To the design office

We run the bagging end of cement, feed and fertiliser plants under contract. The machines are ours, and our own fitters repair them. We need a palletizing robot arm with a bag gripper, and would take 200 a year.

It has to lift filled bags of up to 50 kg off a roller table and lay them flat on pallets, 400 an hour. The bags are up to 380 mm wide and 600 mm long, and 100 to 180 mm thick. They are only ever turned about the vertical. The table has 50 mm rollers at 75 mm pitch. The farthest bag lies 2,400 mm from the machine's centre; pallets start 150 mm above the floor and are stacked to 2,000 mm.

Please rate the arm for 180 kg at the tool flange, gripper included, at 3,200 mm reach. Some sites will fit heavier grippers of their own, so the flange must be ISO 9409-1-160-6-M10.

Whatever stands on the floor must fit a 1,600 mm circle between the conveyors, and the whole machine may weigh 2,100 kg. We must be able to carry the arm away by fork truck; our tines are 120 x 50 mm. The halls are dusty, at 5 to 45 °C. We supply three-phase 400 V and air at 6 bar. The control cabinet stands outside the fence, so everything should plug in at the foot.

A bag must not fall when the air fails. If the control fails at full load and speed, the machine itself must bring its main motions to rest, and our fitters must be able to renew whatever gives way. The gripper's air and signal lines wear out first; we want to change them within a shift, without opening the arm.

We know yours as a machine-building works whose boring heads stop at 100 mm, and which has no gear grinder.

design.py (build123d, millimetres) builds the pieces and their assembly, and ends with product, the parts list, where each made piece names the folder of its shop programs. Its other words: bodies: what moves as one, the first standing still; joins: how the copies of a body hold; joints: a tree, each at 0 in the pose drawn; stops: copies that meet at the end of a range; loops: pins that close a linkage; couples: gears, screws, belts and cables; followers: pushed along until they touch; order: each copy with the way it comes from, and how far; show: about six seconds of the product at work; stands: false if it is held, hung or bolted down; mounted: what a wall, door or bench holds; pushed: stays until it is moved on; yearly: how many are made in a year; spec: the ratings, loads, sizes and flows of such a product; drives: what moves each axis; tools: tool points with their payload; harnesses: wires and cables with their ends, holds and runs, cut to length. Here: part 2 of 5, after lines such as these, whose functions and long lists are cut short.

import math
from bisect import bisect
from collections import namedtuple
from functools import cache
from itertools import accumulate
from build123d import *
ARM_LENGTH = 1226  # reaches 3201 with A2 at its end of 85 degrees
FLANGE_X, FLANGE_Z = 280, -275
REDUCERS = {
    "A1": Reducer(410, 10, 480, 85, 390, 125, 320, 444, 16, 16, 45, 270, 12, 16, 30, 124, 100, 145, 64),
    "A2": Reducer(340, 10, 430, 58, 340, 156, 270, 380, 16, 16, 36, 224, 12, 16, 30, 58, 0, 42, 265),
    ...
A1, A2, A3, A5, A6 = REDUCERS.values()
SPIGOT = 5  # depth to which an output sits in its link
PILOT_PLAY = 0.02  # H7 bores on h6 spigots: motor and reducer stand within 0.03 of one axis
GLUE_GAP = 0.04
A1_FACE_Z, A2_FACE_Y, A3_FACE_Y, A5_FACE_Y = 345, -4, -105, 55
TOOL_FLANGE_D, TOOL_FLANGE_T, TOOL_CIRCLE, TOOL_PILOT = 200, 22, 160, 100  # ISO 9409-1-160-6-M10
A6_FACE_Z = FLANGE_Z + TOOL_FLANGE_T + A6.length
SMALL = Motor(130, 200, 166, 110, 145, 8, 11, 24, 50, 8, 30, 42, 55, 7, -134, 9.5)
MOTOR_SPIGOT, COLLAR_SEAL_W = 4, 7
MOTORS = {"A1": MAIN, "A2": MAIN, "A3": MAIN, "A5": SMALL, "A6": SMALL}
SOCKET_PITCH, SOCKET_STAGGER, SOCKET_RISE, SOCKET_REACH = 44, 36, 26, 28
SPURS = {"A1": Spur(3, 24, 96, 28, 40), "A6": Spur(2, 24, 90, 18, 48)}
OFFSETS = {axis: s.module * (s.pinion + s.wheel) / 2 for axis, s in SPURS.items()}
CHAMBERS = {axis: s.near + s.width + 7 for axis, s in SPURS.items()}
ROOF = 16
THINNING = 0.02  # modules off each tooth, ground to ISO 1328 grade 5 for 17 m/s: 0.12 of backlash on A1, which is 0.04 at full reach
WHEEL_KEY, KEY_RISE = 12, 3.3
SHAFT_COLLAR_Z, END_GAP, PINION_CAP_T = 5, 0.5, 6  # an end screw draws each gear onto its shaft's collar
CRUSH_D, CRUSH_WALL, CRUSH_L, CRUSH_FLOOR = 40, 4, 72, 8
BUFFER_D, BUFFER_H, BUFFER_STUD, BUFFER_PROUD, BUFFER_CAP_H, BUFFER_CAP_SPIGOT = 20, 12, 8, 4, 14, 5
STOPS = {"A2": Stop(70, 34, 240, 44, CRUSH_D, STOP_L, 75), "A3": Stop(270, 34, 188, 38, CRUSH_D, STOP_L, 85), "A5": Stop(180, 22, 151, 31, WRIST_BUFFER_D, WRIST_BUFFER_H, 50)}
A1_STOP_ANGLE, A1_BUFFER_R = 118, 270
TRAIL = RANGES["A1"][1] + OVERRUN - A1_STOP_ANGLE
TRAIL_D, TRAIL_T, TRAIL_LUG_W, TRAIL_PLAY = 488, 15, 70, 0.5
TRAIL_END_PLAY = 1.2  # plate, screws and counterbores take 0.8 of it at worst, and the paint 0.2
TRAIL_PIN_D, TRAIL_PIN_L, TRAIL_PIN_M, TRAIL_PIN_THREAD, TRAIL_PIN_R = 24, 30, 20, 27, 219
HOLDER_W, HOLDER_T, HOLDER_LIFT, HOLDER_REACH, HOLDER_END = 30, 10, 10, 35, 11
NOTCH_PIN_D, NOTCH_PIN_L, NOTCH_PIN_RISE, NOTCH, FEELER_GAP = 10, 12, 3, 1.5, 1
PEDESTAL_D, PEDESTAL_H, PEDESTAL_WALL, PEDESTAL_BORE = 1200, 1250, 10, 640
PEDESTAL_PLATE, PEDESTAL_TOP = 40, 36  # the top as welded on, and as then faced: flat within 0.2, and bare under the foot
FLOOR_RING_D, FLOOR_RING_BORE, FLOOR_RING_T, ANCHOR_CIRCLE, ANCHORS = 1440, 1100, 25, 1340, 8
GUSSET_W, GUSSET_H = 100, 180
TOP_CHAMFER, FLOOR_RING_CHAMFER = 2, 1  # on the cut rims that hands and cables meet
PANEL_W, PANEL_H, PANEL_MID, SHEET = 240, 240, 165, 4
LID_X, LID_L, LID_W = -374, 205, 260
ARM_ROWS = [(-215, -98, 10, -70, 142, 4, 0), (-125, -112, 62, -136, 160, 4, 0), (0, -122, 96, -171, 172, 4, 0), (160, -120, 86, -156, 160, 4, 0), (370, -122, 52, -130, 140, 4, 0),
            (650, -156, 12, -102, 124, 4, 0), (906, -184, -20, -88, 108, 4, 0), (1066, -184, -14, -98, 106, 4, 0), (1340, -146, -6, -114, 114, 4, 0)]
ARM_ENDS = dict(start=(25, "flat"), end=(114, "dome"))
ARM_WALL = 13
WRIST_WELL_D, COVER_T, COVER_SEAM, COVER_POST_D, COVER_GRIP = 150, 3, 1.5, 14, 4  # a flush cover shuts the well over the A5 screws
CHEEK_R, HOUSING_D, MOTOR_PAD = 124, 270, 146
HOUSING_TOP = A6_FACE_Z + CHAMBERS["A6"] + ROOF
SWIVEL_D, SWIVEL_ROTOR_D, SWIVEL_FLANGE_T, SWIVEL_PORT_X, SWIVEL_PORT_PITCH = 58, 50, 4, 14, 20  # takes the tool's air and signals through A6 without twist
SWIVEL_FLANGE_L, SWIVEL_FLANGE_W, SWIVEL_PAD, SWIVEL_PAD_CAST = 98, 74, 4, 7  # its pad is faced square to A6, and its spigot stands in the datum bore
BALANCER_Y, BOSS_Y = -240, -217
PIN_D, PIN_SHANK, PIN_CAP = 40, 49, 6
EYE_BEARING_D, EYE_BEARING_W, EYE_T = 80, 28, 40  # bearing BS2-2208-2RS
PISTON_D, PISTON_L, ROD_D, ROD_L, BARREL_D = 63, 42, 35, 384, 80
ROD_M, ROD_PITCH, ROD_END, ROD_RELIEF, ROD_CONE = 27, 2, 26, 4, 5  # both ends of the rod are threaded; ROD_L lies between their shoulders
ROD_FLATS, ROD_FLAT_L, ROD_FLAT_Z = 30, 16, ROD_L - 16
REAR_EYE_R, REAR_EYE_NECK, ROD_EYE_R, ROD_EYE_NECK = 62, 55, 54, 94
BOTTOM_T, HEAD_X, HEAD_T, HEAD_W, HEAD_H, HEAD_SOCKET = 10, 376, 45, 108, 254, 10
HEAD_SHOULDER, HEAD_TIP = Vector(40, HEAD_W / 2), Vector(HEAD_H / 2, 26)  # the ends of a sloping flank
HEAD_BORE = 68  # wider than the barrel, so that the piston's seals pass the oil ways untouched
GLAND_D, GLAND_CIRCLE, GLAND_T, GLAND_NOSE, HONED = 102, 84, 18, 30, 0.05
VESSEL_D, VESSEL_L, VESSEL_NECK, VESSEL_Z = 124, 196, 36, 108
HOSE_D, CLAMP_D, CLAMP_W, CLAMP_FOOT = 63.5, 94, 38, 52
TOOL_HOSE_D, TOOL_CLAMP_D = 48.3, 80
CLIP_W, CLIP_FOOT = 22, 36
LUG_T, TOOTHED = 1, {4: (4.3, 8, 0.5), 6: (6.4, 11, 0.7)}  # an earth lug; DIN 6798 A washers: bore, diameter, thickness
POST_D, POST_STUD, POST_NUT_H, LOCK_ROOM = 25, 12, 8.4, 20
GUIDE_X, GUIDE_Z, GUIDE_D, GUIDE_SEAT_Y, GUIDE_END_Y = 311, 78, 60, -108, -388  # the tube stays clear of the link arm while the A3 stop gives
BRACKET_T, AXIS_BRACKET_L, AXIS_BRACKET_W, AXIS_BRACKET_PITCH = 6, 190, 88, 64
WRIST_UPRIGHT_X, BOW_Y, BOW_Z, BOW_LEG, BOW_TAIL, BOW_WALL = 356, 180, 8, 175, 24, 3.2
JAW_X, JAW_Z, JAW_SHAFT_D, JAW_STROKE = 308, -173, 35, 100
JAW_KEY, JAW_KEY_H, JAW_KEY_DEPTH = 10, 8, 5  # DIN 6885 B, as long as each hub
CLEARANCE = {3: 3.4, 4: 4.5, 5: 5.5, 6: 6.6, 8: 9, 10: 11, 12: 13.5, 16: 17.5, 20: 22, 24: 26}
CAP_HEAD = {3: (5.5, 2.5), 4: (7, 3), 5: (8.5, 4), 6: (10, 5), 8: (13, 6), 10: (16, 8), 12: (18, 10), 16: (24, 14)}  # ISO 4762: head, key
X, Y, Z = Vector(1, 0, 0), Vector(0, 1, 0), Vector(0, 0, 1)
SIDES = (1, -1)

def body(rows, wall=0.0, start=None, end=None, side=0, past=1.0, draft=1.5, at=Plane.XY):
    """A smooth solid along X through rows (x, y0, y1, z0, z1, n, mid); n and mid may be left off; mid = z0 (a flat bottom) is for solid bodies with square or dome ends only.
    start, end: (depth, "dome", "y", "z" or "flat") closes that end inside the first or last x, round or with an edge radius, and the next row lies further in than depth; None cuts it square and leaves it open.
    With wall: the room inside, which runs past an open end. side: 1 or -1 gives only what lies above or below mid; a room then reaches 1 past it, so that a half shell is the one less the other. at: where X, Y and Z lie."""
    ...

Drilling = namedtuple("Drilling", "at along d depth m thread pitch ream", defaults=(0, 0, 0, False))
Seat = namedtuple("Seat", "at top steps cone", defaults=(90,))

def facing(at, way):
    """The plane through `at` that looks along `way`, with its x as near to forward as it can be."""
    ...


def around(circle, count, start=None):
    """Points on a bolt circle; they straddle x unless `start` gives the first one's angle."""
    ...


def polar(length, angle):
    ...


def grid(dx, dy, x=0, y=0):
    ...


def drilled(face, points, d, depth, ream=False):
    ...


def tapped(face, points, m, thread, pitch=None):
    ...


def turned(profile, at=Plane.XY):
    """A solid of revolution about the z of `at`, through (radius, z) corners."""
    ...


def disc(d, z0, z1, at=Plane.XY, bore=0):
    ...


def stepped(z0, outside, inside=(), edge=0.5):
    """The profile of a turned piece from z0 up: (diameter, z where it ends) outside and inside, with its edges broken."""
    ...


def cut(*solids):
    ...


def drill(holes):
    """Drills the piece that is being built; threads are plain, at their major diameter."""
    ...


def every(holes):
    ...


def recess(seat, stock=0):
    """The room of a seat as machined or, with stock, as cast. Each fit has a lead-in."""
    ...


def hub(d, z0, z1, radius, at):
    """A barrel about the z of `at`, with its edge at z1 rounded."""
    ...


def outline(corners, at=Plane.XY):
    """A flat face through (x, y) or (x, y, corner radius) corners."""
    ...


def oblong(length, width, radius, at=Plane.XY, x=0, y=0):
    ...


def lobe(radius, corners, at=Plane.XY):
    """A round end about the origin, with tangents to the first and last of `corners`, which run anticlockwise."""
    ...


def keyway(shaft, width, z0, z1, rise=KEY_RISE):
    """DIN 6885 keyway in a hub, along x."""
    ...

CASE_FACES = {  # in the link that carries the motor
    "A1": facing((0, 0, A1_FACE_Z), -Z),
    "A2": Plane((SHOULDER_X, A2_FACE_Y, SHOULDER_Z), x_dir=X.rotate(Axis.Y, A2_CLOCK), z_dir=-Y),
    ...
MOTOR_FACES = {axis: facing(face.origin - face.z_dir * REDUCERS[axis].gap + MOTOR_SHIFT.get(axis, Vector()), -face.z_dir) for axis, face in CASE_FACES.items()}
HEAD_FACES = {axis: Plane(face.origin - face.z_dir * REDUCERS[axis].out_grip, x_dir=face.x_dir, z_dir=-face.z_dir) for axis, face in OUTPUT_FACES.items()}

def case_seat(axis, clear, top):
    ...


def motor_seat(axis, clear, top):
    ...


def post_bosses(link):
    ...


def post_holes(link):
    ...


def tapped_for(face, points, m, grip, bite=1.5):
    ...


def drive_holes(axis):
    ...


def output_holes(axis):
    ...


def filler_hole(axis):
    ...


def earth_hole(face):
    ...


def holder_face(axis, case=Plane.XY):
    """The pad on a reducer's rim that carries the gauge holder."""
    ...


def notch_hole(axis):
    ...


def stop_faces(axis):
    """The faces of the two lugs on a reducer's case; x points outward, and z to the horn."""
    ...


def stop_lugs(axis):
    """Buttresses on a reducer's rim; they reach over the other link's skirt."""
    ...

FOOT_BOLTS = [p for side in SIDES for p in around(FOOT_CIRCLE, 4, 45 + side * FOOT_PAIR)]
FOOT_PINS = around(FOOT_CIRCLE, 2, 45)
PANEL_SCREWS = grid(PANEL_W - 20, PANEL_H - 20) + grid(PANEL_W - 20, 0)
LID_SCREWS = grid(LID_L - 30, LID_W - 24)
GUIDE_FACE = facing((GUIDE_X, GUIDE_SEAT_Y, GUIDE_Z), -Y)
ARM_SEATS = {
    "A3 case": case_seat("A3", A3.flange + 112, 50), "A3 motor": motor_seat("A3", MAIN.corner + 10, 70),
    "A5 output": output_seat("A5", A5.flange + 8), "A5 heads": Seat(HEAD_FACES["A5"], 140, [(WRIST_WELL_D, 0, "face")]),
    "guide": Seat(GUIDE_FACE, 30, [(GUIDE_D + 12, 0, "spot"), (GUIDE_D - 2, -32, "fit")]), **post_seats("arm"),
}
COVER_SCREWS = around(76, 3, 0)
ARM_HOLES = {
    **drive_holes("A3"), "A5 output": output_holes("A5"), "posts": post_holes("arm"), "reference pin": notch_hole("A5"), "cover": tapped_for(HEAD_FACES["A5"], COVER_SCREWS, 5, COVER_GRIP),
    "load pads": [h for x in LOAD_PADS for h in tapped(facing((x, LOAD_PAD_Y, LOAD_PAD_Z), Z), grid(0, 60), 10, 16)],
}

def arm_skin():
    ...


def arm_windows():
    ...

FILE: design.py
@cache
def arm_room():
    elbow = CASE_FACES["A3"]
    with BuildPart() as room:
        add(body(ARM_ROWS, ARM_WALL, **ARM_ENDS))
        cut(turned([(0, 40), (232, 40), (232, -14), (172, -14), (162, -42), (130, -42), (122, -26), (58, -26), (50, -34), (50, 32 - A3.gap), (58, 24 - A3.gap), (84, 24 - A3.gap), (94, 41 - A3.gap), (140, 41 - A3.gap), (140, -60 - A3.gap), (0, -60 - A3.gap)], elbow))
        cut(turned([(0, -100), (115, -100), (115, 6), (88, 14), (88, 140), (0, 140)], HEAD_FACES["A5"]))
        extrude(oblong(200, 400, 0, facing((ARM_LENGTH + 70, -100, -200), Z)), 400, mode=Mode.SUBTRACT)
        cut(disc(GUIDE_D + 26, -26, 20, GUIDE_FACE), *post_bosses("arm"))
        add(arm_windows())
    return room.part


def make_arm():
    with BuildPart() as arm:
        add(arm_skin())
        cut(arm_room())
        for seat in ARM_SEATS.values():
            cut(recess(seat))
        drill(ARM_HOLES)
    return arm.part


def wrist_skin(sunk=0):
    """The arm's lofted body, seen from the floor of the well over the A5 screws."""
    return body(ARM_ROWS, at=Plane(HEAD_FACES["A5"].offset(sunk).location.inverse()), **ARM_ENDS)


def cover_disc():
    return disc(WRIST_WELL_D - 2 * COVER_SEAM, 20, 110)


def cover_holes():
    return [turned([(0, 0), (CLEARANCE[5] / 2, 0), (CLEARANCE[5] / 2, COVER_GRIP), (5, COVER_GRIP), (7, 110), (0, 110)], Plane(p)) for p in COVER_SCREWS]


def make_wrist_cover():
    """It carries on the arm's skin, and stands on three hollow, drafted posts."""
    with BuildPart() as cover:
        add(cover_disc())
        cut(wrist_skin(COVER_T))
        add([Solid.make_cone(COVER_POST_D / 2, COVER_POST_D / 2 + 2, 110, Plane(p)) for p in COVER_SCREWS])
        add(wrist_skin(), mode=Mode.INTERSECT)
        inside = cover.faces().filter_by(GeomType.BSPLINE).sort_by(Axis.Z)[0]
        fillet([edge for root in inside.inner_wires() for edge in root.edges()], 1)
        cut(*cover_holes())
    return cover.part


# ---------------------------------------------------------------- swing frame

HOUSING_FACE = facing((0, 0, HOUSING_TOP), Z)
WRIST_BRACKET_SCREWS = [(FLANGE_X + 110, k * 28) for k in (-1, 0, 1)]
SPARE_THREADS = [X * FLANGE_X + polar(116, angle) for angle in (-45, -60)]  # for the user's own clamps
WRIST_STRAP_SCREWS = [(FLANGE_X - 45, -102), (FLANGE_X + 10, -112)]
SWIVEL_FACE, SWIVEL_SCREWS = facing((FLANGE_X, 0, HOUSING_TOP + SWIVEL_PAD), Z), grid(84, 36)
SWING_SEATS = {
    "A5 case": case_seat("A5", 2 * CHEEK_R + 8, 40), "A5 motor": motor_seat("A5", SMALL.corner + 8, 30),
    "A6 case": case_seat("A6", HOUSING_D + 12, 30), "A6 motor": motor_seat("A6", MOTOR_PAD + 42, 60),
}
SWING_HOLES = {
    **drive_holes("A5"), **drive_holes("A6"), "filler": filler_hole("A6"), "swivel": tapped_for(SWIVEL_FACE, SWIVEL_SCREWS, 5, SWIVEL_FLANGE_T),
    "bracket": tapped_for(HOUSING_FACE, WRIST_BRACKET_SCREWS, 8, BRACKET_T), "strap": tapped_for(HOUSING_FACE, WRIST_STRAP_SCREWS, 8, BRACKET_T), "spare": tapped(HOUSING_FACE, SPARE_THREADS, 8, 16),
}


def cheek(y, inset):
    """The outline of the plate that joins the wrist's hub to the flange housing."""
    corners = [(FLANGE_X - 115, A6_FACE_Z + 12 + inset), (FLANGE_X - 30, A6_FACE_Z + 12 + inset), (FLANGE_X - 30, HOUSING_TOP - 30), (FLANGE_X - 66 - inset, HOUSING_TOP + 10)]
    return lobe(CHEEK_R - inset, corners, facing((0, y, 0), -Y))


@cache
def swing_skin():
    left, pad_top = MOTOR_FACES["A5"].origin.Y + 3, MOTOR_FACES["A6"].origin.Z + 4
    with BuildPart() as skin:
        loft([cheek(A5_FACE_Y - 3, 0), cheek(left - 9, 1.5), cheek(left - 2, 5), cheek(left, 11)], ruled=True)
        add(hub(HOUSING_D, A6_FACE_Z - 5, HOUSING_TOP, 10, facing((FLANGE_X, 0, 0), Z)))
        pad = facing((FLANGE_X, OFFSETS["A6"], 0), Z)
        loft([oblong(MOTOR_PAD - 50, MOTOR_PAD - 50, 30, pad.offset(A6_FACE_Z + 28)), oblong(MOTOR_PAD, MOTOR_PAD, 30, pad.offset(pad_top - 36)), oblong(MOTOR_PAD, MOTOR_PAD, 30, pad.offset(pad_top))], ruled=True)
        extrude(oblong(SWIVEL_FLANGE_L + 4, SWIVEL_FLANGE_W + 32, 18, SWIVEL_FACE.offset(-SWIVEL_PAD), y=14), SWIVEL_PAD_CAST)
    return skin.part


def make_swing_frame():
    with BuildPart() as frame:
        add(swing_skin())
        for seat in SWING_SEATS.values():
            cut(recess(seat))
        extrude(oblong(SWIVEL_FLANGE_L + 8, SWIVEL_FLANGE_W + 8, 0, SWIVEL_FACE, y=-2), SWIVEL_PAD_CAST, mode=Mode.SUBTRACT)
        cut(turned([(0, -0.8), (A6.tube / 2, -0.8), (A6.tube / 2 + 0.8, 0), (0, 0)], SWIVEL_FACE))
        drill(SWING_HOLES)
    return frame.part


# ---------------------------------------------------------------- standard parts


def hexagon(across, z0, z1):
    return Solid.extrude(outline(around(across / math.cos(math.pi / 6), 6), Plane.XY.offset(z0)), Z * (z1 - z0))


def make_cap_screw(m, length):
    head, key = CAP_HEAD[m]
    with BuildPart() as screw:
        add(turned([(0, -length), (m / 2, -length), (m / 2, 0), (head / 2, 0), (head / 2, 0.9 * m), (head / 2 - 0.1 * m, m), (0, m)]))
        cut(hexagon(key, 0.45 * m, m))
    return screw.part


def make_button_screw():
    with BuildPart() as screw:
        add(turned([(0, -16), (4, -16), (4, 0), (7, 0), (7, 0.8), (5.6, 3), (3.6, 4.4), (0, 4.4)]))
        cut(hexagon(5, 1.6, 4.4))
    return screw.part


def make_hex_bolt(m, length, across, head):
    with BuildPart() as bolt:
        add([disc(m, -length, 0), hexagon(across, 0, head)])
    return bolt.part


def make_shoulder_screw():
    with BuildPart() as screw:
        add(turned(stepped(-TRAIL_PIN_L - TRAIL_PIN_THREAD, [(TRAIL_PIN_M, -TRAIL_PIN_L), (TRAIL_PIN_D - 0.03, 0), (36, 16)])))
        cut(hexagon(12, 6, 16))
    return screw.part


def make_nut(m, across, height):
    with BuildPart() as nut:
        add(hexagon(across, 0, height))
        Hole(m / 2)
    return nut.part


def make_turned(profile, holes=()):
    with BuildPart() as piece:
        with BuildSketch(Plane.XZ):
            Polygon(*profile, align=None)
        revolve(axis=Axis.Z)
        if holes:
            drill(holes)
    return piece.part


def make_plate(face, thickness, holes=()):
    with BuildPart() as plate:
        extrude(face, thickness, dir=Z)
        if holes:
            drill(holes)
    return plate.part


def pierced(face, *groups):
    """A flat blank with round holes: (diameter, points) for each group."""
    with BuildSketch() as blank:
        add(face)
        for d, points in groups:
            with Locations(*points):
                Circle(d / 2, mode=Mode.SUBTRACT)
    return blank.face()


def make_ring(bore, d, width, z0=0):
    return make_turned(stepped(z0, [(d, z0 + width)], [(bore, z0 + width)], edge=0.4))


def make_o_ring(bore, cord):
    with BuildPart() as ring:
        Torus((bore + cord) / 2, cord / 2)
    return ring.part


def make_bonded_seal(m):
    d, thickness = BONDED_SEALS[m]
    return make_turned(stepped(0, [(d, thickness)], [(m + 0.7, thickness)], edge=0))


def make_filler_plug():
    """Its valve lets warm air out, and keeps the oil in however the wrist is tipped; it is drawn shut, as one solid"""
    with BuildPart() as plug:
        add([turned(stepped(-8, [(12, 6), (7, 8), (13, 13)])), hexagon(14, 1, 6)])
    return plug.part


def make_oil_plug():
    with BuildPart() as plug:
        add(turned(stepped(-PORT_STUD, [(12, 0), (17, 3)])))
        cut(hexagon(6, -4, 3))
    return plug.part


def make_key(length):
    """As it lies in a jaw shaft."""
    with BuildPart() as key:
        with BuildSketch(Plane.YZ.offset(JAW_SHAFT_D / 2 - JAW_KEY_DEPTH)):
            Rectangle(JAW_KEY, length)
        extrude(amount=JAW_KEY_H)
    return key.part


# ---------------------------------------------------------------- reducers (bought)

PLUG_ANGLES = {axis: (112.5, 247.5) if axis == "A1" else (90, 270) for axis in REDUCERS}  # the stop horn covers one plug of A3 until the arm leans
ECCENTRIC, CENTRE_BEARING_W, LIP_GRIP, INPUT_FLOOR = 2, 14, 2.6, 8
CORD, CORD_GROOVE_W, CORD_GROOVE_DEPTH, CORD_Z = 3, 4, 2.25, -4.3  # static O-rings, squeezed 22 to 25 %
BONDED_SEALS = {8: (14, 1), 12: (18, 1.5), 18: (26, 1.5)}  # under every head and port that stands in oil: diameter, thickness
PORT_STUD = 12
HOLDER_SCREWS = grid(HOLDER_W - 14, 0)
TRAIL_PINS = [Y * side * TRAIL_PIN_R for side in SIDES]
TRAIL_PIN_FLOOR = A1.flange_len + TRAIL_END_PLAY + TRAIL_T - TRAIL_PIN_L


def pilot_ring(gear):
    return gear.pilot - 5


def face_ring(gear):
    """Between the bore and the screws of a hollow output."""
    return gear.sun + 14


def level(gear, share):
    """A height within a reducer, as a share of its whole length."""
    return round(share * (gear.pilot_len + gear.length)) - gear.pilot_len


def race(gear):
    return round((gear.output + gear.barrel) / 2)


def crank_circle(gear):
    return (gear.sun + 6 + gear.output) / 2


def crank_d(gear):
    return round(gear.output / 10)


def on_rim(gear, angle):
    """A spot face on the rim of a reducer's case."""
    way = X.rotate(Axis.Z, angle)
    return facing(way * (gear.flange / 2 - 1) + Z * max(gear.flange_len - 15, 11), way)


def case_holes(axis):
    """Oil ports, and what the stops and the mastering gauge are fixed by."""
    gear = REDUCERS[axis]
    holes = [h for angle in PLUG_ANGLES[axis] for h in tapped(on_rim(gear, angle), [(0, 0)], 12, PORT_STUD + 1, 1.5)]
    if axis == "A1":
        return holes + notch_hole(axis) + tapped(Plane.XY.offset(TRAIL_PIN_FLOOR), TRAIL_PINS, TRAIL_PIN_M, TRAIL_PIN_THREAD + 4)
    stops = [h for face in stop_faces(axis) for h in tapped_for(face, [(0, 0)], 8, CRUSH_FLOOR)] if axis in STOPS else []
    return holes + stops + tapped_for(holder_face(axis), HOLDER_SCREWS, 5, HOLDER_T)


def make_reducer_case(axis):
    gear = REDUCERS[axis]
    neck = [(gear.flange - 24, 12)] if axis == "A2" else []
    with BuildPart() as case:
        add(turned(stepped(-gear.pilot_len, [(gear.pilot - 0.02, 0), *neck, (gear.flange, gear.flange_len), (gear.barrel, gear.length - 8)],
                           [(race(gear), level(gear, 0.34)), (gear.output + 6, level(gear, 0.61)), (race(gear), gear.length - 8)], edge=1)))
        if axis in STOPS:
            add(stop_lugs(axis))
        with Locations(Plane.XY.offset(gear.flange_len)), Locations(*around(gear.case_circle, gear.case_count)):
            if gear.case_grip < gear.flange_len:
                CounterBoreHole(CLEARANCE[gear.case_m] / 2, CAP_HEAD[gear.case_m][0] / 2 + 1, gear.flange_len - gear.case_grip, gear.flange_len)
            else:
                Hole(CLEARANCE[gear.case_m] / 2, gear.flange_len)
        cut(channel(Groove(gear.pilot, gear.pilot - 2 * CORD_GROOVE_DEPTH, CORD_Z, CORD_GROOVE_W)))
        for angle in PLUG_ANGLES[axis]:
            cut(turned(stepped((race(gear) - gear.flange) / 2, [(6, 0), (19, 5)], edge=0), on_rim(gear, angle)))
        if axis == "A1":
            cut(*(disc(TRAIL_PIN_D, TRAIL_PIN_FLOOR, gear.flange_len, Plane(p)) for p in TRAIL_PINS))
        else:
            extrude(oblong(HOLDER_W, 2 * HOLDER_END - 4, 3, holder_face(axis)), -HOLDER_LIFT - 3.5)
        drill(case_holes(axis))
    return case.part


def output_threads(gear):
    return tapped_for(Plane.XY.offset(gear.length), around(gear.out_circle, gear.out_count), gear.out_m, gear.out_grip)


def make_reducer_carrier(gear):
    """Output flange and hold flange, joined by three posts through the discs."""
    with BuildPart() as carrier:
        add(turned(stepped(level(gear, 0.61), [(gear.output - 0.06, gear.length - 7), (gear.output - 0.02, gear.length)], edge=1)))
        with BuildSketch(Plane.XY.offset(level(gear, 0.3))):
            with Locations(*around(crank_circle(gear), 3)):
                Circle(0.7 * crank_d(gear))
        extrude(amount=level(gear, 0.65) - level(gear, 0.3))
        add(disc(gear.output - 0.06, level(gear, 0.14), level(gear, 0.34)))
        cut(disc(gear.sun + 3, level(gear, 0), gear.length if gear.tube else level(gear, 0.7)))
        if gear.tube:
            cut(disc(gear.sun + 6, level(gear, 0.16), level(gear, 0.66) + CENTRE_BEARING_W))
            cut(disc(face_ring(gear) + CORD + CORD_GROOVE_W, gear.length - CORD_GROOVE_DEPTH, gear.length, bore=face_ring(gear) + CORD - CORD_GROOVE_W))
        cut(*(disc(crank_d(gear), level(gear, 0), level(gear, 0.7), Plane(p)) for p in around(crank_circle(gear), 3, 0)))
        drill(output_threads(gear))
    return carrier.part


def make_cycloid_disc(gear):
    with BuildPart() as lobed:
        with BuildSketch():
            Circle(gear.output / 2)
            Circle(gear.sun / 2 + 2 * ECCENTRIC, mode=Mode.SUBTRACT)
            with Locations(*around(crank_circle(gear), 3, 0)):
                Circle(0.7 * crank_d(gear), mode=Mode.SUBTRACT)
            with Locations(*around(crank_circle(gear), 3)):
                Circle(0.7 * crank_d(gear) + ECCENTRIC + 0.5, mode=Mode.SUBTRACT)
        extrude(amount=disc_width(gear))
    return lobed.part


def disc_width(gear):
    return (level(gear, 0.61) - level(gear, 0.34) - 3) / 2


def disc_places(gear):
    return [Pos(ECCENTRIC, 0, level(gear, 0.34) + 1), Pos(-ECCENTRIC, 0, level(gear, 0.34) + 2 + disc_width(gear))]


def make_crankshaft(gear):
    """With its two opposed eccentrics and its spur gear."""
    with BuildPart() as crank:
        add(disc(crank_d(gear), level(gear, 0.02), level(gear, 0.7)))
        add(disc(crank_circle(gear) - gear.sun - 0.6, level(gear, 0.02), level(gear, 0.12)))
        add([disc(1.4 * crank_d(gear), 0, disc_width(gear), Plane(place)) for place in disc_places(gear)])
    return crank.part


def bearing_width(gear):
    return level(gear, 0.34) - level(gear, 0.16)


def make_main_bearing(gear):
    """Outer ring and balls of an angular contact bearing; the carrier is its inner race."""
    return make_ring(gear.output, race(gear), bearing_width(gear))


def make_output_seal(gear):
    return make_ring(gear.output - LIP_GRIP, race(gear), 7)


def make_centre_bearing(gear):
    return make_ring(gear.sun + 0.06, gear.sun + 6, CENTRE_BEARING_W)


def make_input_gear(axis):
    """Solid reducers: a sleeve keyed and screwed on the motor's shaft. Hollow ones: the centre gear, which carries the wheel."""
    gear, motor = REDUCERS[axis], MOTORS[axis]
    with BuildPart() as sun:
        if gear.tube:
            spur = SPURS[axis]
            add(turned(stepped(-spur.near - spur.width, [(gear.sun + 0.05, -spur.near), (gear.sun + 14, 3 - spur.near), (gear.sun, level(gear, 0.16) + CENTRE_BEARING_W + 0.05),
                                                        (gear.sun + 3, level(gear, 0.66) - 0.05), (gear.sun, level(gear, 0.85))], [(gear.tube + 4, level(gear, 0.85))])))
            add(Solid.make_box(6, WHEEL_KEY, spur.width - 2, Plane((gear.sun / 2 - 3, -WHEEL_KEY / 2, 1 - spur.near - spur.width))))
        else:
            end = motor.shaft_len - gear.gap
            add(turned(stepped(SHAFT_COLLAR_Z - gear.gap, [(gear.sun, max(end + INPUT_FLOOR, level(gear, 0.14)))])))
            cut(turned(stepped(-gear.gap, [(motor.shaft, end + END_GAP), (CLEARANCE[motor.m], end + INPUT_FLOOR), (2 * motor.m, gear.length)], edge=0)), keyway(motor.shaft, motor.key, -gear.gap, end))
    return sun.part


# ---------------------------------------------------------------- end stops and mastering gauges

CRUSH_BORE = CRUSH_D - 2 * CRUSH_WALL
CRUSH_TUBE = stepped(0, [(CRUSH_D, CRUSH_L)], [(CLEARANCE[8], CRUSH_FLOOR), (CRUSH_BORE, CRUSH_L)])
BUFFER_SEAT, BUFFER_CUP = BUFFER_CAP_H + BUFFER_PROUD - BUFFER_H, BUFFER_D + 6
BUFFER_CAP = stepped(-BUFFER_CAP_SPIGOT, [(CRUSH_BORE + 0.06, 0), (CRUSH_D, BUFFER_CAP_H)], [(CLEARANCE[6], BUFFER_SEAT), (BUFFER_CUP, BUFFER_CAP_H)])
BUFFER_CAP_HOLE = tapped(facing(Z * -BUFFER_CAP_SPIGOT, -Z), [(0, 0)], 8, BUFFER_CAP_SPIGOT + BUFFER_SEAT + 3)
HOLDER_TOP = Plane.XY.offset(HOLDER_T)
HOLDER_HOLES = drilled(HOLDER_TOP, HOLDER_SCREWS, 5.1, HOLDER_T + 1) + tapped(HOLDER_TOP, [(0, HOLDER_REACH)], 12, HOLDER_T + 3, 1.5)

NOTCH_PIN = stepped(NOTCH_PIN_RISE - NOTCH_PIN_L, [(NOTCH_PIN_D + 0.04, NOTCH_PIN_RISE)])


def make_crush_tube():
    return make_turned(CRUSH_TUBE)


def make_buffer_cap():
    return make_turned(BUFFER_CAP, BUFFER_CAP_HOLE)


def make_buffer(d, height):
    """Polyurethane bonded to a steel plate with a stud, drawn as one solid"""
    return make_turned(stepped(-BUFFER_STUD, [(8, 0), (d, height)], edge=1))


def trailing_stop_blank():
    with BuildSketch() as blank:
        Circle(TRAIL_D / 2)
        add(oblong(120, TRAIL_LUG_W, 4, x=A1_BUFFER_R + CRUSH_D / 2 - 55))
        fillet(blank.vertices().filter_by(lambda v: abs(v.Y) > 1 and v.X < TRAIL_D / 2), 6)
        Circle(A1.barrel / 2 + 0.3, mode=Mode.SUBTRACT)
        for side in SIDES:
            way = Edge.make_circle(TRAIL_PIN_R, start_angle=-TRAIL, end_angle=TRAIL).rotate(Axis.Z, side * 90)
            SlotArc(way, TRAIL_PIN_D + 2 * TRAIL_PLAY, mode=Mode.SUBTRACT)
    return blank.face()


def make_trailing_stop():
    return make_plate(trailing_stop_blank(), TRAIL_T)


def make_gauge_holder():
    return make_plate(oblong(HOLDER_W, HOLDER_REACH + 2 * HOLDER_END, 0, y=HOLDER_REACH / 2), HOLDER_T, HOLDER_HOLES)


def make_gauge_cartridge(nose):
    """With its cap on, and its sprung feeler drawn in; the mastering probe pushes the feeler out into the notch."""
    with BuildPart() as cartridge:
        add(turned([(0, -nose), (2, 2 - nose), (2, 4 - nose), (4, 4 - nose), (4, -HOLDER_T), (6, -HOLDER_T), (6, 5), (7, 5), (7, 15), (6, 16), (0, 16)]))
        add(hexagon(17, 0, 5))
    return cartridge.part


def make_reference_pin():
    with BuildPart() as pin:
        add(turned(NOTCH_PIN))
        with BuildSketch(Plane.XZ):
            Polygon((0, NOTCH_PIN_RISE - NOTCH), (NOTCH, NOTCH_PIN_RISE), (-NOTCH, NOTCH_PIN_RISE), align=None)
        extrude(amount=NOTCH_PIN_D, both=True, mode=Mode.SUBTRACT)
    return pin.part


# ---------------------------------------------------------------- servomotors (bought)


def stator_d(motor):
    return motor.size - 28


def socket_places(motor):
    """Where the power and the resolver socket stand."""
    return [Plane((motor.size / 2, side * SOCKET_PITCH / 2, motor.socket_z + side * SOCKET_STAGGER / 2), x_dir=Z, z_dir=X) for side in SIDES]


def make_motor_housing(motor):
    long, notch = motor.length, CAP_HEAD[motor.m][0] + 8
    with BuildPart() as housing:
        with BuildSketch():
            Rectangle(motor.size, motor.size)
            Circle(motor.corner / 2, mode=Mode.INTERSECT)
        extrude(amount=-0.84 * long)
        with BuildSketch(Plane.XY.offset(-motor.flange)):
            with Locations(*around(motor.circle + notch * math.sqrt(2), 4)):
                RectangleRounded(2 * notch, 2 * notch, notch / 2)
        extrude(amount=-long, mode=Mode.SUBTRACT)
        for seam in (0.14, 0.5):
            with BuildSketch(Plane.XY.offset(-seam * long)):
                Rectangle(motor.size + 2, motor.size + 2)
                Rectangle(motor.size - 2, motor.size - 2, mode=Mode.SUBTRACT)
            extrude(amount=1.5, mode=Mode.SUBTRACT)
        add(turned(stepped(-long, [(0.24 * motor.size, 5 - long), (0.78 * motor.size, -0.8 * long)], edge=2)))
        add(disc(0.48 * motor.size, 4 - long, 6 - long))  # the flange of the cap over the shaft's end
        for z, points in ((4 - long, around(0.38 * motor.size, 3)), (-0.84 * long, around(motor.size, 4, 30))):  # the screw heads of that cap and of the end shield
            add([turned([(0, z - 3), (2.5, z - 3), (3.5, z - 2), (3.5, z), (0, z)], Plane(p)) for p in points])
            cut(*(Pos(p) * hexagon(3, z - 3, z - 1) for p in points))
        add(turned(stepped(-2, [(motor.pilot, MOTOR_SPIGOT)])))
        cut(turned(stepped(9 - long, [(0.45 * motor.size, -0.81 * long), (stator_d(motor), -0.68 * long), (2 * motor.shaft, -0.6 * long), (stator_d(motor), -0.1 * long), (2 * motor.shaft, -0.02 * long),
                                      (motor.collar + 1, MOTOR_SPIGOT - COLLAR_SEAL_W), (motor.collar_seal, MOTOR_SPIGOT)], edge=0)))
        cut(*(disc(20, -9, 0, place) for place in socket_places(motor)))
        drill(drilled(Plane.XY, around(motor.circle, 4), CLEARANCE[motor.m], motor.flange))
    return housing.part


def make_stator(motor):
    """The stack, with a winding head at each end."""
    d, long = stator_d(motor), motor.length
    return make_turned(stepped(-0.58 * long, [(d - 14, -0.51 * long), (d, -0.19 * long), (d - 14, -0.12 * long)], [(0.6 * d + 8, -0.51 * long), (0.6 * d, -0.19 * long), (0.6 * d + 8, -0.12 * long)], edge=1))


def shaft_thread(motor):
    """DIN 332 centre hole."""
    return tapped_for(Plane.XY.offset(motor.shaft_len), [(0, 0)], motor.m, INPUT_FLOOR + BONDED_SEALS[motor.m][1])


def make_rotor(motor):
    """Shaft with its key, magnets, brake hub and resolver rotor."""
    long, d = motor.length, motor.shaft
    with BuildPart() as rotor:
        add(turned(stepped(12 - long, [(0.8 * d, -0.8 * long), (1.3 * d, -0.7 * long), (d - 0.06, -0.51 * long), (0.6 * stator_d(motor) - 2, -0.19 * long), (d - 0.06, MOTOR_SPIGOT - COLLAR_SEAL_W), (motor.collar, SHAFT_COLLAR_Z), (d, motor.shaft_len)])))
        add(keyway(d, motor.key, 10, motor.shaft_len - 4, rise=3))
        drill(shaft_thread(motor))
    return rotor.part


def make_motor_bearing(motor):
    return make_ring(motor.shaft, 2 * motor.shaft, 0.08 * motor.length)


def make_brake(motor):
    return make_ring(1.3 * motor.shaft + 1, stator_d(motor) - 12, 0.12 * motor.length, -0.8 * motor.length)


def make_resolver(motor):
    return make_ring(0.8 * motor.shaft + 1, 0.45 * motor.size, 0.1 * motor.length, -0.94 * motor.length)


def make_motor_socket():
    """Angled M23 socket; it swivels about z, and its mouth looks along x."""
    with BuildPart() as socket:
        add(turned(stepped(-8, [(20, 0), (28, SOCKET_RISE + 14)], edge=1)))
        add(disc(24, 0, SOCKET_REACH, facing(Z * SOCKET_RISE, X)))
    return socket.part


# ---------------------------------------------------------------- spur stages, cable tubes and tool flange


def flank(module, count, radius):
    """The point at this radius on the 20 degree involute of the tooth that stands on x; inside the base circle it runs radially."""
    pressure = math.radians(20)
    roll = math.acos(min(module * count / 2 * math.cos(pressure) / radius, 1))
    half = (math.pi / 2 - THINNING) / count + math.tan(pressure) - pressure - math.tan(roll) + roll
    return polar(radius, math.degrees(half))


def teeth(module, count):
    """A wheel's outline, with a tooth on x."""
    pitch = module * count / 2
    root, tip = pitch - 1.25 * module, pitch + module
    low, edges = max(pitch * math.cos(math.radians(20)), root), []

    def on(radius, side, k):
        spot = flank(module, count, radius)
        return Vector(spot.X, side * spot.Y).rotate(Axis.Z, 360 * k / count)
    for k in range(count):
        for side in SIDES:
            spans = [(low, pitch), (pitch, tip)] if low > root else [(low, tip)]
            edges += [Edge.make_three_point_arc(on(a, side, k), on((a + b) / 2, side, k), on(b, side, k)) for a, b in spans]
            edges += [Edge.make_line(on(root, side, k), on(low, side, k))] if low > root else []
        edges += [Edge.make_line(on(tip, -1, k), on(tip, 1, k)), Edge.make_line(on(root, 1, k), on(root, -1, k + 1))]
    return Face(Wire(edges))


def pinion_span(axis):
    end = REDUCERS[axis].gap - SPURS[axis].near + 2
    return end - SPURS[axis].width - 4, end


def pinion_bore(axis):
    """H7 on the h6 shaft: it slides over the key by hand, so the motor's bearings take no fitting force. The end screw clamps the hub against the shaft's collar."""
    return MOTORS[axis].shaft + PILOT_PLAY


def pinion_blank(axis, stock=0):
    spur, motor, (start, end) = SPURS[axis], MOTORS[axis], pinion_span(axis)
    return stepped(SHAFT_COLLAR_Z, [(spur.module * (spur.pinion - 4), start), (spur.module * (spur.pinion + 2), end)], [(pinion_bore(axis) - 2 * stock, motor.shaft_len + END_GAP), (motor.shaft + 9, end)])


def pinion_cap_profile(axis):
    return stepped(0, [(MOTORS[axis].shaft + 8, PINION_CAP_T)], [(CLEARANCE[MOTORS[axis].m], PINION_CAP_T)])


def wheel_blank(axis, stock=0):
    spur = SPURS[axis]
    return stepped(-stock, [(spur.module * (spur.wheel + 2), spur.width + stock)], [(REDUCERS[axis].sun - 2 * stock, spur.width + stock)], edge=0.5 + stock)


def make_gear(blank, module, count, span, bore, key):
    with BuildPart() as wheel:
        add(turned(blank))
        with BuildSketch(Plane.XY.offset(span[0] - 1)):
            Circle(module * (count / 2 + 2))
            add(teeth(module, count), mode=Mode.SUBTRACT)
        extrude(amount=span[1] - span[0] + 2, mode=Mode.SUBTRACT)
        cut(keyway(bore, key, -1, span[1] + 1))
    return wheel.part


def make_pinion(axis):
    return make_gear(pinion_blank(axis), SPURS[axis].module, SPURS[axis].pinion, pinion_span(axis), pinion_bore(axis), MOTORS[axis].key)


def make_pinion_cap(axis):
    return make_turned(pinion_cap_profile(axis))


def make_centre_wheel(axis):
    return make_gear(wheel_blank(axis), SPURS[axis].module, SPURS[axis].wheel, (0, SPURS[axis].width), REDUCERS[axis].sun, WHEEL_KEY)


TUBE_BORES = {"A1": 85, "A6": 60}
GRINDING_STOCK, FLANK_STOCK = 0.15, 0.12


def tube_grounds(axis):
    """The seat, and the hardened track of the lip seal: both are ground in one holding."""
    return [(-CHAMBERS[axis] - ROOF, -CHAMBERS[axis]), (REDUCERS[axis].length - 12, REDUCERS[axis].length + 13)]


def cable_tube_profile(axis, stock=0):
    """Bonded oil-tight into the gear chamber's roof, up to its collar."""
    d, ((start, roof), (track, end)) = REDUCERS[axis].tube, tube_grounds(axis)
    steps = [(d - GLUE_GAP + 2 * stock, roof), (d + 6, roof + 4), (d + 2 * GRINDING_STOCK, end if stock else track)]
    return stepped(start, steps + [(d, end)] * (not stock), [(TUBE_BORES[axis], end)], edge=0.8 + stock / 2)


def make_cable_tube(axis):
    return make_turned(cable_tube_profile(axis))


TOOL_FACE = facing((0, 0, 0), -Z)
TOOL_SCREWS, TOOL_DOWEL = around(TOOL_CIRCLE, 6), around(TOOL_CIRCLE, 1, 180)
TOOL_FLANGE = stepped(0, [(TOOL_FLANGE_D, TOOL_FLANGE_T + SPIGOT)], [(TOOL_PILOT, 8), (A6.tube + 8, 12), (A6.tube + 17, TOOL_FLANGE_T), (A6.output + PILOT_PLAY, TOOL_FLANGE_T + SPIGOT)])
TOOL_FLANGE_HOLES = {"tool": tapped(TOOL_FACE, TOOL_SCREWS, 10, 14.3), "dowel": drilled(TOOL_FACE, TOOL_DOWEL, 10, 13, ream=True), "output": output_holes("A6"), "reference pin": notch_hole("A6")}
TOOL_COUNTERBORE = 18


def make_tool_flange():
    with BuildPart() as flange:
        add(turned(TOOL_FLANGE))
        cut(*(disc(TOOL_COUNTERBORE, 0, 20, facing(h.at, -Z)) for h in TOOL_FLANGE_HOLES["output"]))
        drill(TOOL_FLANGE_HOLES)
    return flange.part


# ---------------------------------------------------------------- counterbalance

COLLAR = BOSS_Y - BALANCER_Y - EYE_BEARING_W / 2
PIVOT_PIN = stepped(-PIN_SHANK, [(PIN_D - 0.03, 0), (PIN_D + 9, COLLAR), (PIN_D, COLLAR + EYE_BEARING_W - 0.3)], [(CLEARANCE[12], COLLAR + EYE_BEARING_W - 0.3)])
PIVOT_CAP = stepped(0, [(PIN_D + 9, PIN_CAP)], [(CLEARANCE[12], PIN_CAP)])
BARREL_X = REAR_EYE_NECK + BOTTOM_T
BARREL_L = HEAD_X + HEAD_SOCKET - BARREL_X
WELD_ROOT_R, WELD_BEVEL = PISTON_D / 2 + 2, 3.75  # barrel and bottom leave a 60 degree vee, which is welded through onto the bottom's spigot
BOTTOM = [(BARREL_D / 2 - 0.5, 0), (BARREL_D / 2, 0.5), (BARREL_D / 2, BOTTOM_T - WELD_BEVEL), (WELD_ROOT_R, BOTTOM_T),
          (PISTON_D / 2 - 0.5, BOTTOM_T), (PISTON_D / 2 - 0.5, BOTTOM_T + 3.5), (PISTON_D / 2 - 1, BOTTOM_T + 4), (0, BOTTOM_T + 4), (0, 0)]
BREATHER_FACE = facing((-BARREL_D / 2, 0, 13), -X)
BREATHER_HOLE = tapped(BREATHER_FACE, [(0, 0)], 8, 11, 1)
RUNNING_GAP = 0.4  # only the guide bands touch barrel and rod
PISTON = stepped(0, [(PISTON_D - RUNNING_GAP, PISTON_L)], [(ROD_M - ROD_PITCH, ROD_END), (ROD_D + 0.03, PISTON_L)])
PISTON_HOLES = tapped(facing((0, 0, 0), -Z), [(0, 0)], ROD_M, ROD_END + 2 * ROD_PITCH, ROD_PITCH) + drilled(facing((0, 0, 0), -Z), grid(40, 0), 6, 8)  # the two small ones take a pin spanner
GLAND = stepped(-GLAND_T, [(HEAD_BORE - 0.04, 0), (GLAND_D, GLAND_T), (56, GLAND_NOSE)], [(ROD_D + RUNNING_GAP, GLAND_NOSE)])
GLAND_SCREWS = around(GLAND_CIRCLE, 6)
GLAND_HOLES = drilled(Plane.XY.offset(GLAND_T), GLAND_SCREWS, CLEARANCE[8], GLAND_T + 1)
Groove = namedtuple("Groove", "face root z width")  # diameters of the face that it is cut in, and of its root
# From the oil outward: a guide band, a step seal that takes the pressure, a lip seal behind it, a second band; on the rod, a wiper.
PISTON_GROOVES = {"Piston band": [Groove(PISTON_D, PISTON_D - 3, z, 5.6) for z in (5.5, 36.5)], "Piston step seal": [Groove(PISTON_D, 52, 26.5, 4.2)], "Piston lip seal": [Groove(PISTON_D, 53, 15.5, 8)],
                  "Piston O-ring": [Groove(ROD_D, 39.9, 36, 3.6)]}
GLAND_GROOVES = {"Rod band": [Groove(ROD_D, ROD_D + 3, z, 5.6) for z in (-12, 17)], "Rod step seal": [Groove(ROD_D, 42.3, -4, 3.2)], "Rod lip seal": [Groove(ROD_D, 43, 6.5, 6.3)],
                 "Rod wiper": [Groove(ROD_D, 43, 26, 4)], "Gland O-ring": [Groove(HEAD_BORE, 63.2, -9, 3.6)]}
ROD_THREADS = [Groove(ROD_M, ROD_M - 1.5 * ROD_PITCH, z, ROD_RELIEF) for z in (-ROD_RELIEF / 2, ROD_L + ROD_RELIEF / 2)]  # their DIN 76 reliefs
ROD = [(ROD_M / 2 - 1.5, -ROD_END), (ROD_M / 2, 1.5 - ROD_END), (ROD_M / 2, 0), (ROD_D / 2 - 1.5, 0), (ROD_D / 2, ROD_CONE),  # the seals go on over this cone
       (ROD_D / 2, ROD_L - 0.5), (ROD_D / 2 - 0.5, ROD_L), (ROD_M / 2, ROD_L), (ROD_M / 2, ROD_L + ROD_END - 1.5), (ROD_M / 2 - 1.5, ROD_L + ROD_END), (0, ROD_L + ROD_END), (0, -ROD_END)]
OIL_WAY_Z = 19
GAUGE_PORT = facing((HEAD_SHOULDER + HEAD_TIP) / 2 + Z * OIL_WAY_Z, Z.cross(HEAD_TIP - HEAD_SHOULDER))  # on the upper outer flank, out of the link arm's way
HEAD_SEATS = [Seat(facing((0, 0, 0), -Z), 0, [(BARREL_D + 0.2, -HEAD_SOCKET, "fit")]), Seat(Plane.XY.offset(HEAD_T), 0, [(HEAD_BORE, -HEAD_T, "fit")], 60)]
HEAD_HOLES = {
    "oil ways": [Drilling(Vector(side * HEAD_H / 2, 0, OIL_WAY_Z), X * -side, 10.5, (HEAD_H - HEAD_BORE) / 2 + 2, 12, PORT_STUD + 1, 1.5) for side in SIDES],
    "vessels": [Drilling(X * side * VESSEL_Z, Z, 16.5, OIL_WAY_Z + 5, 18, PORT_STUD + 2, 1.5) for side in SIDES],
    "gauge": [Drilling(GAUGE_PORT.origin, -GAUGE_PORT.z_dir, 10.5, round(GAUGE_PORT.origin.Y) - 1, 12, PORT_STUD + 1, 1.5)],
    "burst disc": [Drilling(Vector(-80, 0, HEAD_T), -Z, 10.5, HEAD_T - OIL_WAY_Z - 2, 12, PORT_STUD + 1, 1.5)],
    "gland": tapped_for(Plane.XY.offset(HEAD_T), GLAND_SCREWS, 8, GLAND_T),
}
EYE_SEAT = Seat(Plane.XY.offset(EYE_T), 0, [(EYE_BEARING_D - 0.02, -(EYE_T + EYE_BEARING_W) / 2, "fit"), (EYE_BEARING_D - 9, -EYE_T, "spot")])
EYE_GROOVE = Groove(EYE_BEARING_D, 83.5, (EYE_T + EYE_BEARING_W + 2.65) / 2, 2.65)  # DIN 472
ROD_EYE_HOLE = tapped(facing((ROD_EYE_NECK, 0, EYE_T / 2), X), [(0, 0)], ROD_M, ROD_END + 3, ROD_PITCH)


def channel(groove):
    return disc(max(groove.face + 1, groove.root), groove.z - groove.width / 2, groove.z + groove.width / 2, bore=min(groove.face - 1, groove.root))


def make_circlip(groove):
    """As it lies in its groove."""
    with BuildPart() as clip:
        with BuildSketch(Plane.XY.offset(groove.z - groove.width / 2)):
            Circle(groove.root / 2)
            Circle(0.43 * groove.face, mode=Mode.SUBTRACT)
            with Locations((groove.face / 2, 0)):
                Rectangle(groove.face / 2, groove.face / 5, mode=Mode.SUBTRACT)
        extrude(amount=groove.width - 0.15)
    return clip.part


def make_grooved(profile, grooves, holes):
    with BuildPart() as piece:
        add(turned(profile))
        cut(*map(channel, every(grooves)))
        drill(holes)
    return piece.part


def make_packing(groove, section):
    """A ring in its groove, through (depth from the sliding face, place along the groove) corners, both as shares."""
    return make_turned([((groove.face + depth * (groove.root - groove.face)) / 2, along * groove.width) for depth, along in section])


def make_lip_seal(groove, toward):
    """A U-ring whose lips look along `toward` z; they are drawn as they spread when free."""
    return make_packing(groove, [(depth, along * toward) for depth, along in ((0.04, -0.5), (1, -0.5), (1.08, 0.35), (0.9, 0.47), (0.75, 0.47), (0.5, 0), (0.25, 0.47), (0.1, 0.47), (-0.08, 0.35))])


def make_step_seal(groove):
    """A slide ring and the O-ring that presses it, drawn free and as one solid"""
    return make_packing(groove, [(-0.04, -0.45), (0.35, -0.45), (0.7, -0.4), (1.1, -0.15), (1.1, 0.15), (0.7, 0.4), (0.35, 0.45), (-0.04, 0.45)])


def make_guide_band(groove):
    with BuildPart() as band:
        add(make_packing(groove, [(0.01, -0.49), (1, -0.49), (1, 0.49), (0.01, 0.49)]))
        with Locations((groove.face / 2, 0, 0)):
            Box(10, 2, groove.width, mode=Mode.SUBTRACT)
    return band.part


def rear_eye_outline():
    return lobe(REAR_EYE_R, [(REAR_EYE_NECK, -30), (REAR_EYE_NECK, 30)])


def rod_eye_outline():
    return lobe(ROD_EYE_R, [(ROD_EYE_NECK, -22), (ROD_EYE_NECK, 22)])


def make_block(face, thickness, seats, holes=(), grooves=()):
    with BuildPart() as block:
        extrude(face, thickness, dir=Z)
        cut(*map(recess, seats), *map(channel, grooves))
        if holes:
            drill(holes)
    return block.part


def cylinder_head_outline():
    (x0, y0, _), (x1, y1, _) = HEAD_SHOULDER, HEAD_TIP
    return outline([(i * x, i * y, 12) for i in SIDES for x, y in ((-x0, -y0), (x0, -y0), (x1, -y1), (x1, y1))])


def make_rear_eye():
    return make_block(rear_eye_outline(), EYE_T, [EYE_SEAT], grooves=[EYE_GROOVE])


def make_rod_eye():
    return make_block(rod_eye_outline(), EYE_T, [EYE_SEAT], ROD_EYE_HOLE, [EYE_GROOVE])


def make_cylinder_head():
    return make_block(cylinder_head_outline(), HEAD_T, HEAD_SEATS, HEAD_HOLES)


def make_cylinder_bottom():
    return make_turned(BOTTOM)


def barrel_profile(bore=PISTON_D + HONED):
    """The mouth has a 15 degree lead-in for the piston's seals."""
    r, mouth = BARREL_D / 2, HEAD_BORE / 2 - 1
    return [(WELD_ROOT_R, 0), (r, WELD_BEVEL), (r, BARREL_L - 0.5), (r - 0.5, BARREL_L), (mouth, BARREL_L), (bore / 2, BARREL_L - (mouth - bore / 2) / math.tan(math.radians(15))), (bore / 2, 0)]


def make_cylinder_barrel():
    return make_turned(barrel_profile(), BREATHER_HOLE)


def make_piston():
    return make_grooved(PISTON, PISTON_GROOVES, PISTON_HOLES)


def make_gland():
    return make_grooved(GLAND, GLAND_GROOVES, GLAND_HOLES)


def make_piston_rod():
    """Held by its flats, it is drawn to 80 kN against piston and eye."""
    with BuildPart() as rod:
        add(turned(ROD))
        cut(*map(channel, ROD_THREADS))
        with Locations(*((side * (ROD_FLATS / 2 + 5), 0, ROD_FLAT_Z) for side in SIDES)):
            Box(10, ROD_D, ROD_FLAT_L, mode=Mode.SUBTRACT)
    return rod.part


def make_pivot_pin():
    return make_turned(PIVOT_PIN)


def make_pivot_cap():
    return make_turned(PIVOT_CAP)


def make_accumulator():
    """Diaphragm accumulator, standing on its M18 x 1.5 port."""
    def shell(inset):
        r, z0, z1 = VESSEL_D / 2 - inset, VESSEL_NECK + inset, VESSEL_L - 10 - inset
        barrel = Solid.make_cylinder(r, z1 - z0, Plane.XY.offset(z0))
        return barrel.fillet(r - 6, barrel.edges().filter_by(GeomType.CIRCLE))
    with BuildPart() as vessel:
        add([shell(0), disc(18, -PORT_STUD, 0), hexagon(32, 0, 22), disc(30, 22, VESSEL_NECK + 4), disc(28, VESSEL_L - 14, VESSEL_L)])
        cut(shell(8), disc(10, -PORT_STUD, VESSEL_NECK + 20))
    return vessel.part


def make_fill_coupling():
    with BuildPart() as coupling:
        add([turned(stepped(-PORT_STUD, [(12, 8), (19, 28)], edge=1)), hexagon(17, 0, 7)])
    return coupling.part


def make_gauge():
    return make_turned(stepped(-PORT_STUD, [(12, 0), (18, 6), (42, 26)], edge=1))


def make_burst_plug():
    with BuildPart() as plug:
        add([disc(12, -PORT_STUD, 0), hexagon(19, 0, 12)])
        cut(disc(6, -PORT_STUD, 4), disc(6, 4.5, 12))
    return plug.part


def make_breather():
    with BuildPart() as breather:
        add([turned(stepped(-6, [(8, 1), (11, 10)], edge=1)), hexagon(13, 0, 4)])
        cut(disc(5, -6, 8), disc(3, -6, 6, facing(Z * 6.5, X)))
    return breather.part


# ---------------------------------------------------------------- pedestal

SHELL_H = PEDESTAL_H - PEDESTAL_TOP - FLOOR_RING_T
PEDESTAL_EARTH = facing((-385, 75, 0), Z)  # under the connector housing's lid
PEDESTAL_HOLES = {
    "foot": tapped(Plane.XY.offset(PEDESTAL_TOP), FOOT_BOLTS, 24, PEDESTAL_TOP + 6), "pins": drilled(Plane.XY.offset(PEDESTAL_TOP), FOOT_PINS, 20, PEDESTAL_TOP + 3, ream=True),
    "wiring": [h._replace(at=h.at + Z * PEDESTAL_TOP) for h in post_holes("base") + earth_hole(PEDESTAL_EARTH)],
}
FLOOR_RING_HOLES = drilled(Plane.XY.offset(FLOOR_RING_T), around(FLOOR_RING_BORE + 40, 4), 8.5, FLOOR_RING_T + 1)  # hold it on the machine, and lie inside the shell


def pedestal_top_blank():
    return pierced(Face(Wire.make_circle(PEDESTAL_D / 2)), (PEDESTAL_BORE, [(0, 0)]))


def floor_ring_blank():
    return pierced(Face(Wire.make_circle(FLOOR_RING_D / 2)), (FLOOR_RING_BORE, [(0, 0)]), (CLEARANCE[24], around(ANCHOR_CIRCLE, ANCHORS)))


def gusset_blank():
    return outline([(15, 0), (GUSSET_W, 0), (GUSSET_W, 20), (20, GUSSET_H), (0, GUSSET_H), (0, 15)])


def make_pedestal_top():
    with BuildPart() as top:
        extrude(pedestal_top_blank(), PEDESTAL_TOP, dir=Z)
        chamfer(top.edges().group_by(Axis.Z)[-1], TOP_CHAMFER)
        drill(PEDESTAL_HOLES)
    return top.part


def make_floor_ring():
    with BuildPart() as ring:
        extrude(floor_ring_blank(), FLOOR_RING_T, dir=Z)
        chamfer(ring.faces().sort_by(Axis.Z)[-1].outer_wire().edges(), FLOOR_RING_CHAMFER)
        drill(FLOOR_RING_HOLES)
    return ring.part


def make_gusset():
    return make_plate(gusset_blank(), PEDESTAL_WALL)


def make_pedestal_shell():
    with BuildPart() as shell:
        with BuildSketch():
            Circle(PEDESTAL_D / 2)
            Circle(PEDESTAL_D / 2 - PEDESTAL_WALL, mode=Mode.SUBTRACT)
        extrude(amount=SHELL_H)
    return shell.part


# ---------------------------------------------------------------- connector panel and resolver board

BOARD_L, BOARD_W, BOARD_T, BOARD_Y, BOARD_LIFT = 170, 80, 1.6, 48, 10
BOARD_SOCKETS = [((k - 2.5) * 27, -29) for k in range(6)]  # five resolvers, and the data lead
# A hood on a gasket shuts the board in against the panel, away from the dust of the open foot and from the 400 V inlet.
HOOD_L, HOOD_W, HOOD_H, HOOD_ROOF, HOOD_R, HOOD_POCKET_R = 192, 104, 30, 4, 10, 6
HOOD_POCKET = (BOARD_L + 4, BOARD_W + 4)
GASKET_T, GASKET_SET, SHELL_RISE = 2, 1.6, 4
INSERT_H = GASKET_SET + HOOD_H + SHELL_RISE + 10 - BOARD_LIFT - BOARD_T
HOOD_SCREWS = grid(160, HOOD_W - 10) + grid(54, HOOD_W - 10) + grid(HOOD_L - 9, 0)
HOOD_GRIP = TOOTHED[4][2] + SHEET + GASKET_SET  # the screws earth hood and screens past the gasket, by toothed washers on bare spots of the panel
HOOD_HOLES = {"rim": tapped_for(facing((0, 0, 0), -Z), HOOD_SCREWS, 4, HOOD_GRIP), "sockets": tapped(Plane.XY.offset(HOOD_H), BOARD_SOCKETS, 16, HOOD_ROOF + 3, 1.5)}
BOARD_SCREWS = grid(BOARD_L - 10, BOARD_W - 10) + grid(0, BOARD_W - 10)
POWER_INLET, EARTH_STUD, LID_STUD = (-28, -72), (10, -28), (20, -70)
POWER_CUTOUT, POWER_FLANGE, POWER_SCREWS = (112, 36), (140, 43), grid(130, 32)  # heavy-duty connector, size 24B
ROUND_INLETS = {"Data socket": ((-50, -26), 20), "Signal socket": ((78, -48), 16), "Air inlet": ((78, -82), 16)}
PANEL_OUTSIDE = Plane.XY.offset(SHEET)
PANEL_HOLES = {
    "board": tapped(PANEL_OUTSIDE, [(x, y + BOARD_Y) for x, y in BOARD_SCREWS], 3, SHEET + 1),
    "power": tapped(PANEL_OUTSIDE, [Vector(POWER_INLET) + p for p in POWER_SCREWS], 4, SHEET + 1.5),
    "round": [h for at, m in ROUND_INLETS.values() for h in tapped(PANEL_OUTSIDE, [at], m, SHEET + 3, 1.5)],
    "earth": tapped(PANEL_OUTSIDE, [EARTH_STUD], 6, SHEET + 2),
}
LID_HOLE = tapped(PANEL_OUTSIDE, [LID_STUD], 6, SHEET + 2)


def panel_blank():
    return pierced(oblong(PANEL_W, PANEL_H, 8) - oblong(*POWER_CUTOUT, 3, x=POWER_INLET[0], y=POWER_INLET[1]), (CLEARANCE[6], PANEL_SCREWS), (CLEARANCE[4], [(x, y + BOARD_Y) for x, y in HOOD_SCREWS]))


def lid_blank():
    return pierced(oblong(LID_L, LID_W, 14), (CLEARANCE[6], LID_SCREWS))


def make_connector_panel():
    return make_plate(panel_blank(), SHEET, PANEL_HOLES)


def make_housing_lid():
    return make_plate(lid_blank(), SHEET, LID_HOLE)


def make_resolver_board():
    return make_plate(pierced(oblong(BOARD_L, BOARD_W, 0), (3.2, BOARD_SCREWS)), BOARD_T)


def make_board_hood():
    with BuildPart() as hood:
        extrude(oblong(HOOD_L, HOOD_W, HOOD_R), HOOD_H)
        extrude(oblong(*HOOD_POCKET, HOOD_POCKET_R), HOOD_H - HOOD_ROOF, mode=Mode.SUBTRACT)
        drill(HOOD_HOLES)
    return hood.part


def gasket_blank():
    return pierced(oblong(HOOD_L, HOOD_W, HOOD_R) - oblong(*HOOD_POCKET, HOOD_POCKET_R), (CLEARANCE[4], HOOD_SCREWS))


def make_hood_gasket():
    return make_plate(gasket_blank(), GASKET_T)


def make_board_socket():
    """The sealed shell of a two-piece M12 socket; it screws into the hood, over the insert that is soldered to the board."""
    with BuildPart() as shell:
        add([disc(16, -HOOD_ROOF, 0), hexagon(19, 0, SHELL_RISE)])
        Hole(6.5)
    return shell.part


def make_power_inlet():
    """Bulkhead housing with a frame of six modules: one of 4 x 40 A for each motor, and one of 12 x 10 A for the brakes."""
    length, width = POWER_CUTOUT
    with BuildPart() as inlet:
        extrude(pierced(oblong(*POWER_FLANGE, 4), (CLEARANCE[4], POWER_SCREWS)), 4)
        extrude(oblong(length + 6, width + 6, 5), 28)
        extrude(oblong(length - 2, width - 2, 3), -18)
        extrude(oblong(length, width, 3, Plane.XY.offset(16)), 12, mode=Mode.SUBTRACT)
        with Locations((0, 0, 20)), GridLocations(14.7, 0, 6, 1):
            Box(14, width - 2, 8)
    return inlet.part


def make_round_inlet(m):
    with BuildPart() as inlet:
        add([disc(m, -SHEET - 10, 0), hexagon(m + 5, 0, 5), disc(m - 1, 5, 20)])
        cut(disc(m - 6, 8, 20))
    return inlet.part


def make_board_spacer():
    with BuildPart() as spacer:
        add([hexagon(5.5, 0, BOARD_LIFT), disc(3, -SHEET, 0)])
        cut(disc(3, 3, BOARD_LIFT))
    return spacer.part


# ---------------------------------------------------------------- hose clamps, posts and brackets

GUIDE_L = GUIDE_SEAT_Y - GUIDE_END_Y
GUIDE_TUBE = stepped(-24, [(GUIDE_D - 2 - 2 * GLUE_GAP, 0), (GUIDE_D, GUIDE_L)], [(GUIDE_D - 10, GUIDE_L)], edge=0.45)
AXIS_CLAMP_Z, AXIS_CLAMP_YAW = AXIS_BRACKET_L - 25, {"A2": 0, "A3": 30}
STRAP_FACE = Plane((FLANGE_X - 26, -166, HOUSING_TOP)).rotated((0, 0, 117))
STRAP_CLIP, RING_Z, RING_TILT = (47, 48), 52, 24
BOW_SPAN = Vector(2 * CLAMP_FOOT + BRACKET_T, BOW_Y)
BOW_CLAMPS = [(0, BOW_Z - HOUSING_TOP), (BOW_Y, BOW_Z - HOUSING_TOP)]
PINCH_GRIP = 7
PINCH_FACE = facing((0, 32, CLAMP_FOOT + PINCH_GRIP), Z)


def make_clamp(bore, d, width, foot):
    """A ring on a foot with an M10 insert; the hose runs along x. It opens for the hose, and is drawn as one solid"""
    with BuildPart() as clamp:
        extrude(oblong(width - 2, 28, 4), foot)
        add(turned(stepped(-width / 2, [(d, width / 2)], edge=3), facing(Z * foot, X)))
        with Locations((0, 0, foot)):
            Box(width / 2, d + 4, 14)
        cut(turned([(0, -width / 2), (bore / 2 + 2, -width / 2), (bore / 2, 4 - width / 2), (bore / 2, width / 2 - 4), (bore / 2 + 2, width / 2), (0, width / 2)], facing(Z * foot, X)))
        cut(disc(10, 0, POST_STUD + 3))
    return clamp.part


def make_bow_clamp():
    """Slit on one side; an M5 screw draws it shut."""
    with BuildPart() as clamp:
        add(make_clamp(TOOL_HOSE_D, TOOL_CLAMP_D, CLAMP_W, CLAMP_FOOT))
        with Locations((0, TOOL_CLAMP_D / 2, CLAMP_FOOT)):
            Box(CLAMP_W, TOOL_CLAMP_D, 2, mode=Mode.SUBTRACT)
        cut(turned(stepped(-23, [(5, -PINCH_GRIP), (CLEARANCE[5], 0), (10, 30)], edge=0), PINCH_FACE))
    return clamp.part


def make_clip(bore):
    return make_clamp(bore, bore + 20, CLIP_W, CLIP_FOOT)


def make_guide_tube():
    return make_turned(GUIDE_TUBE)
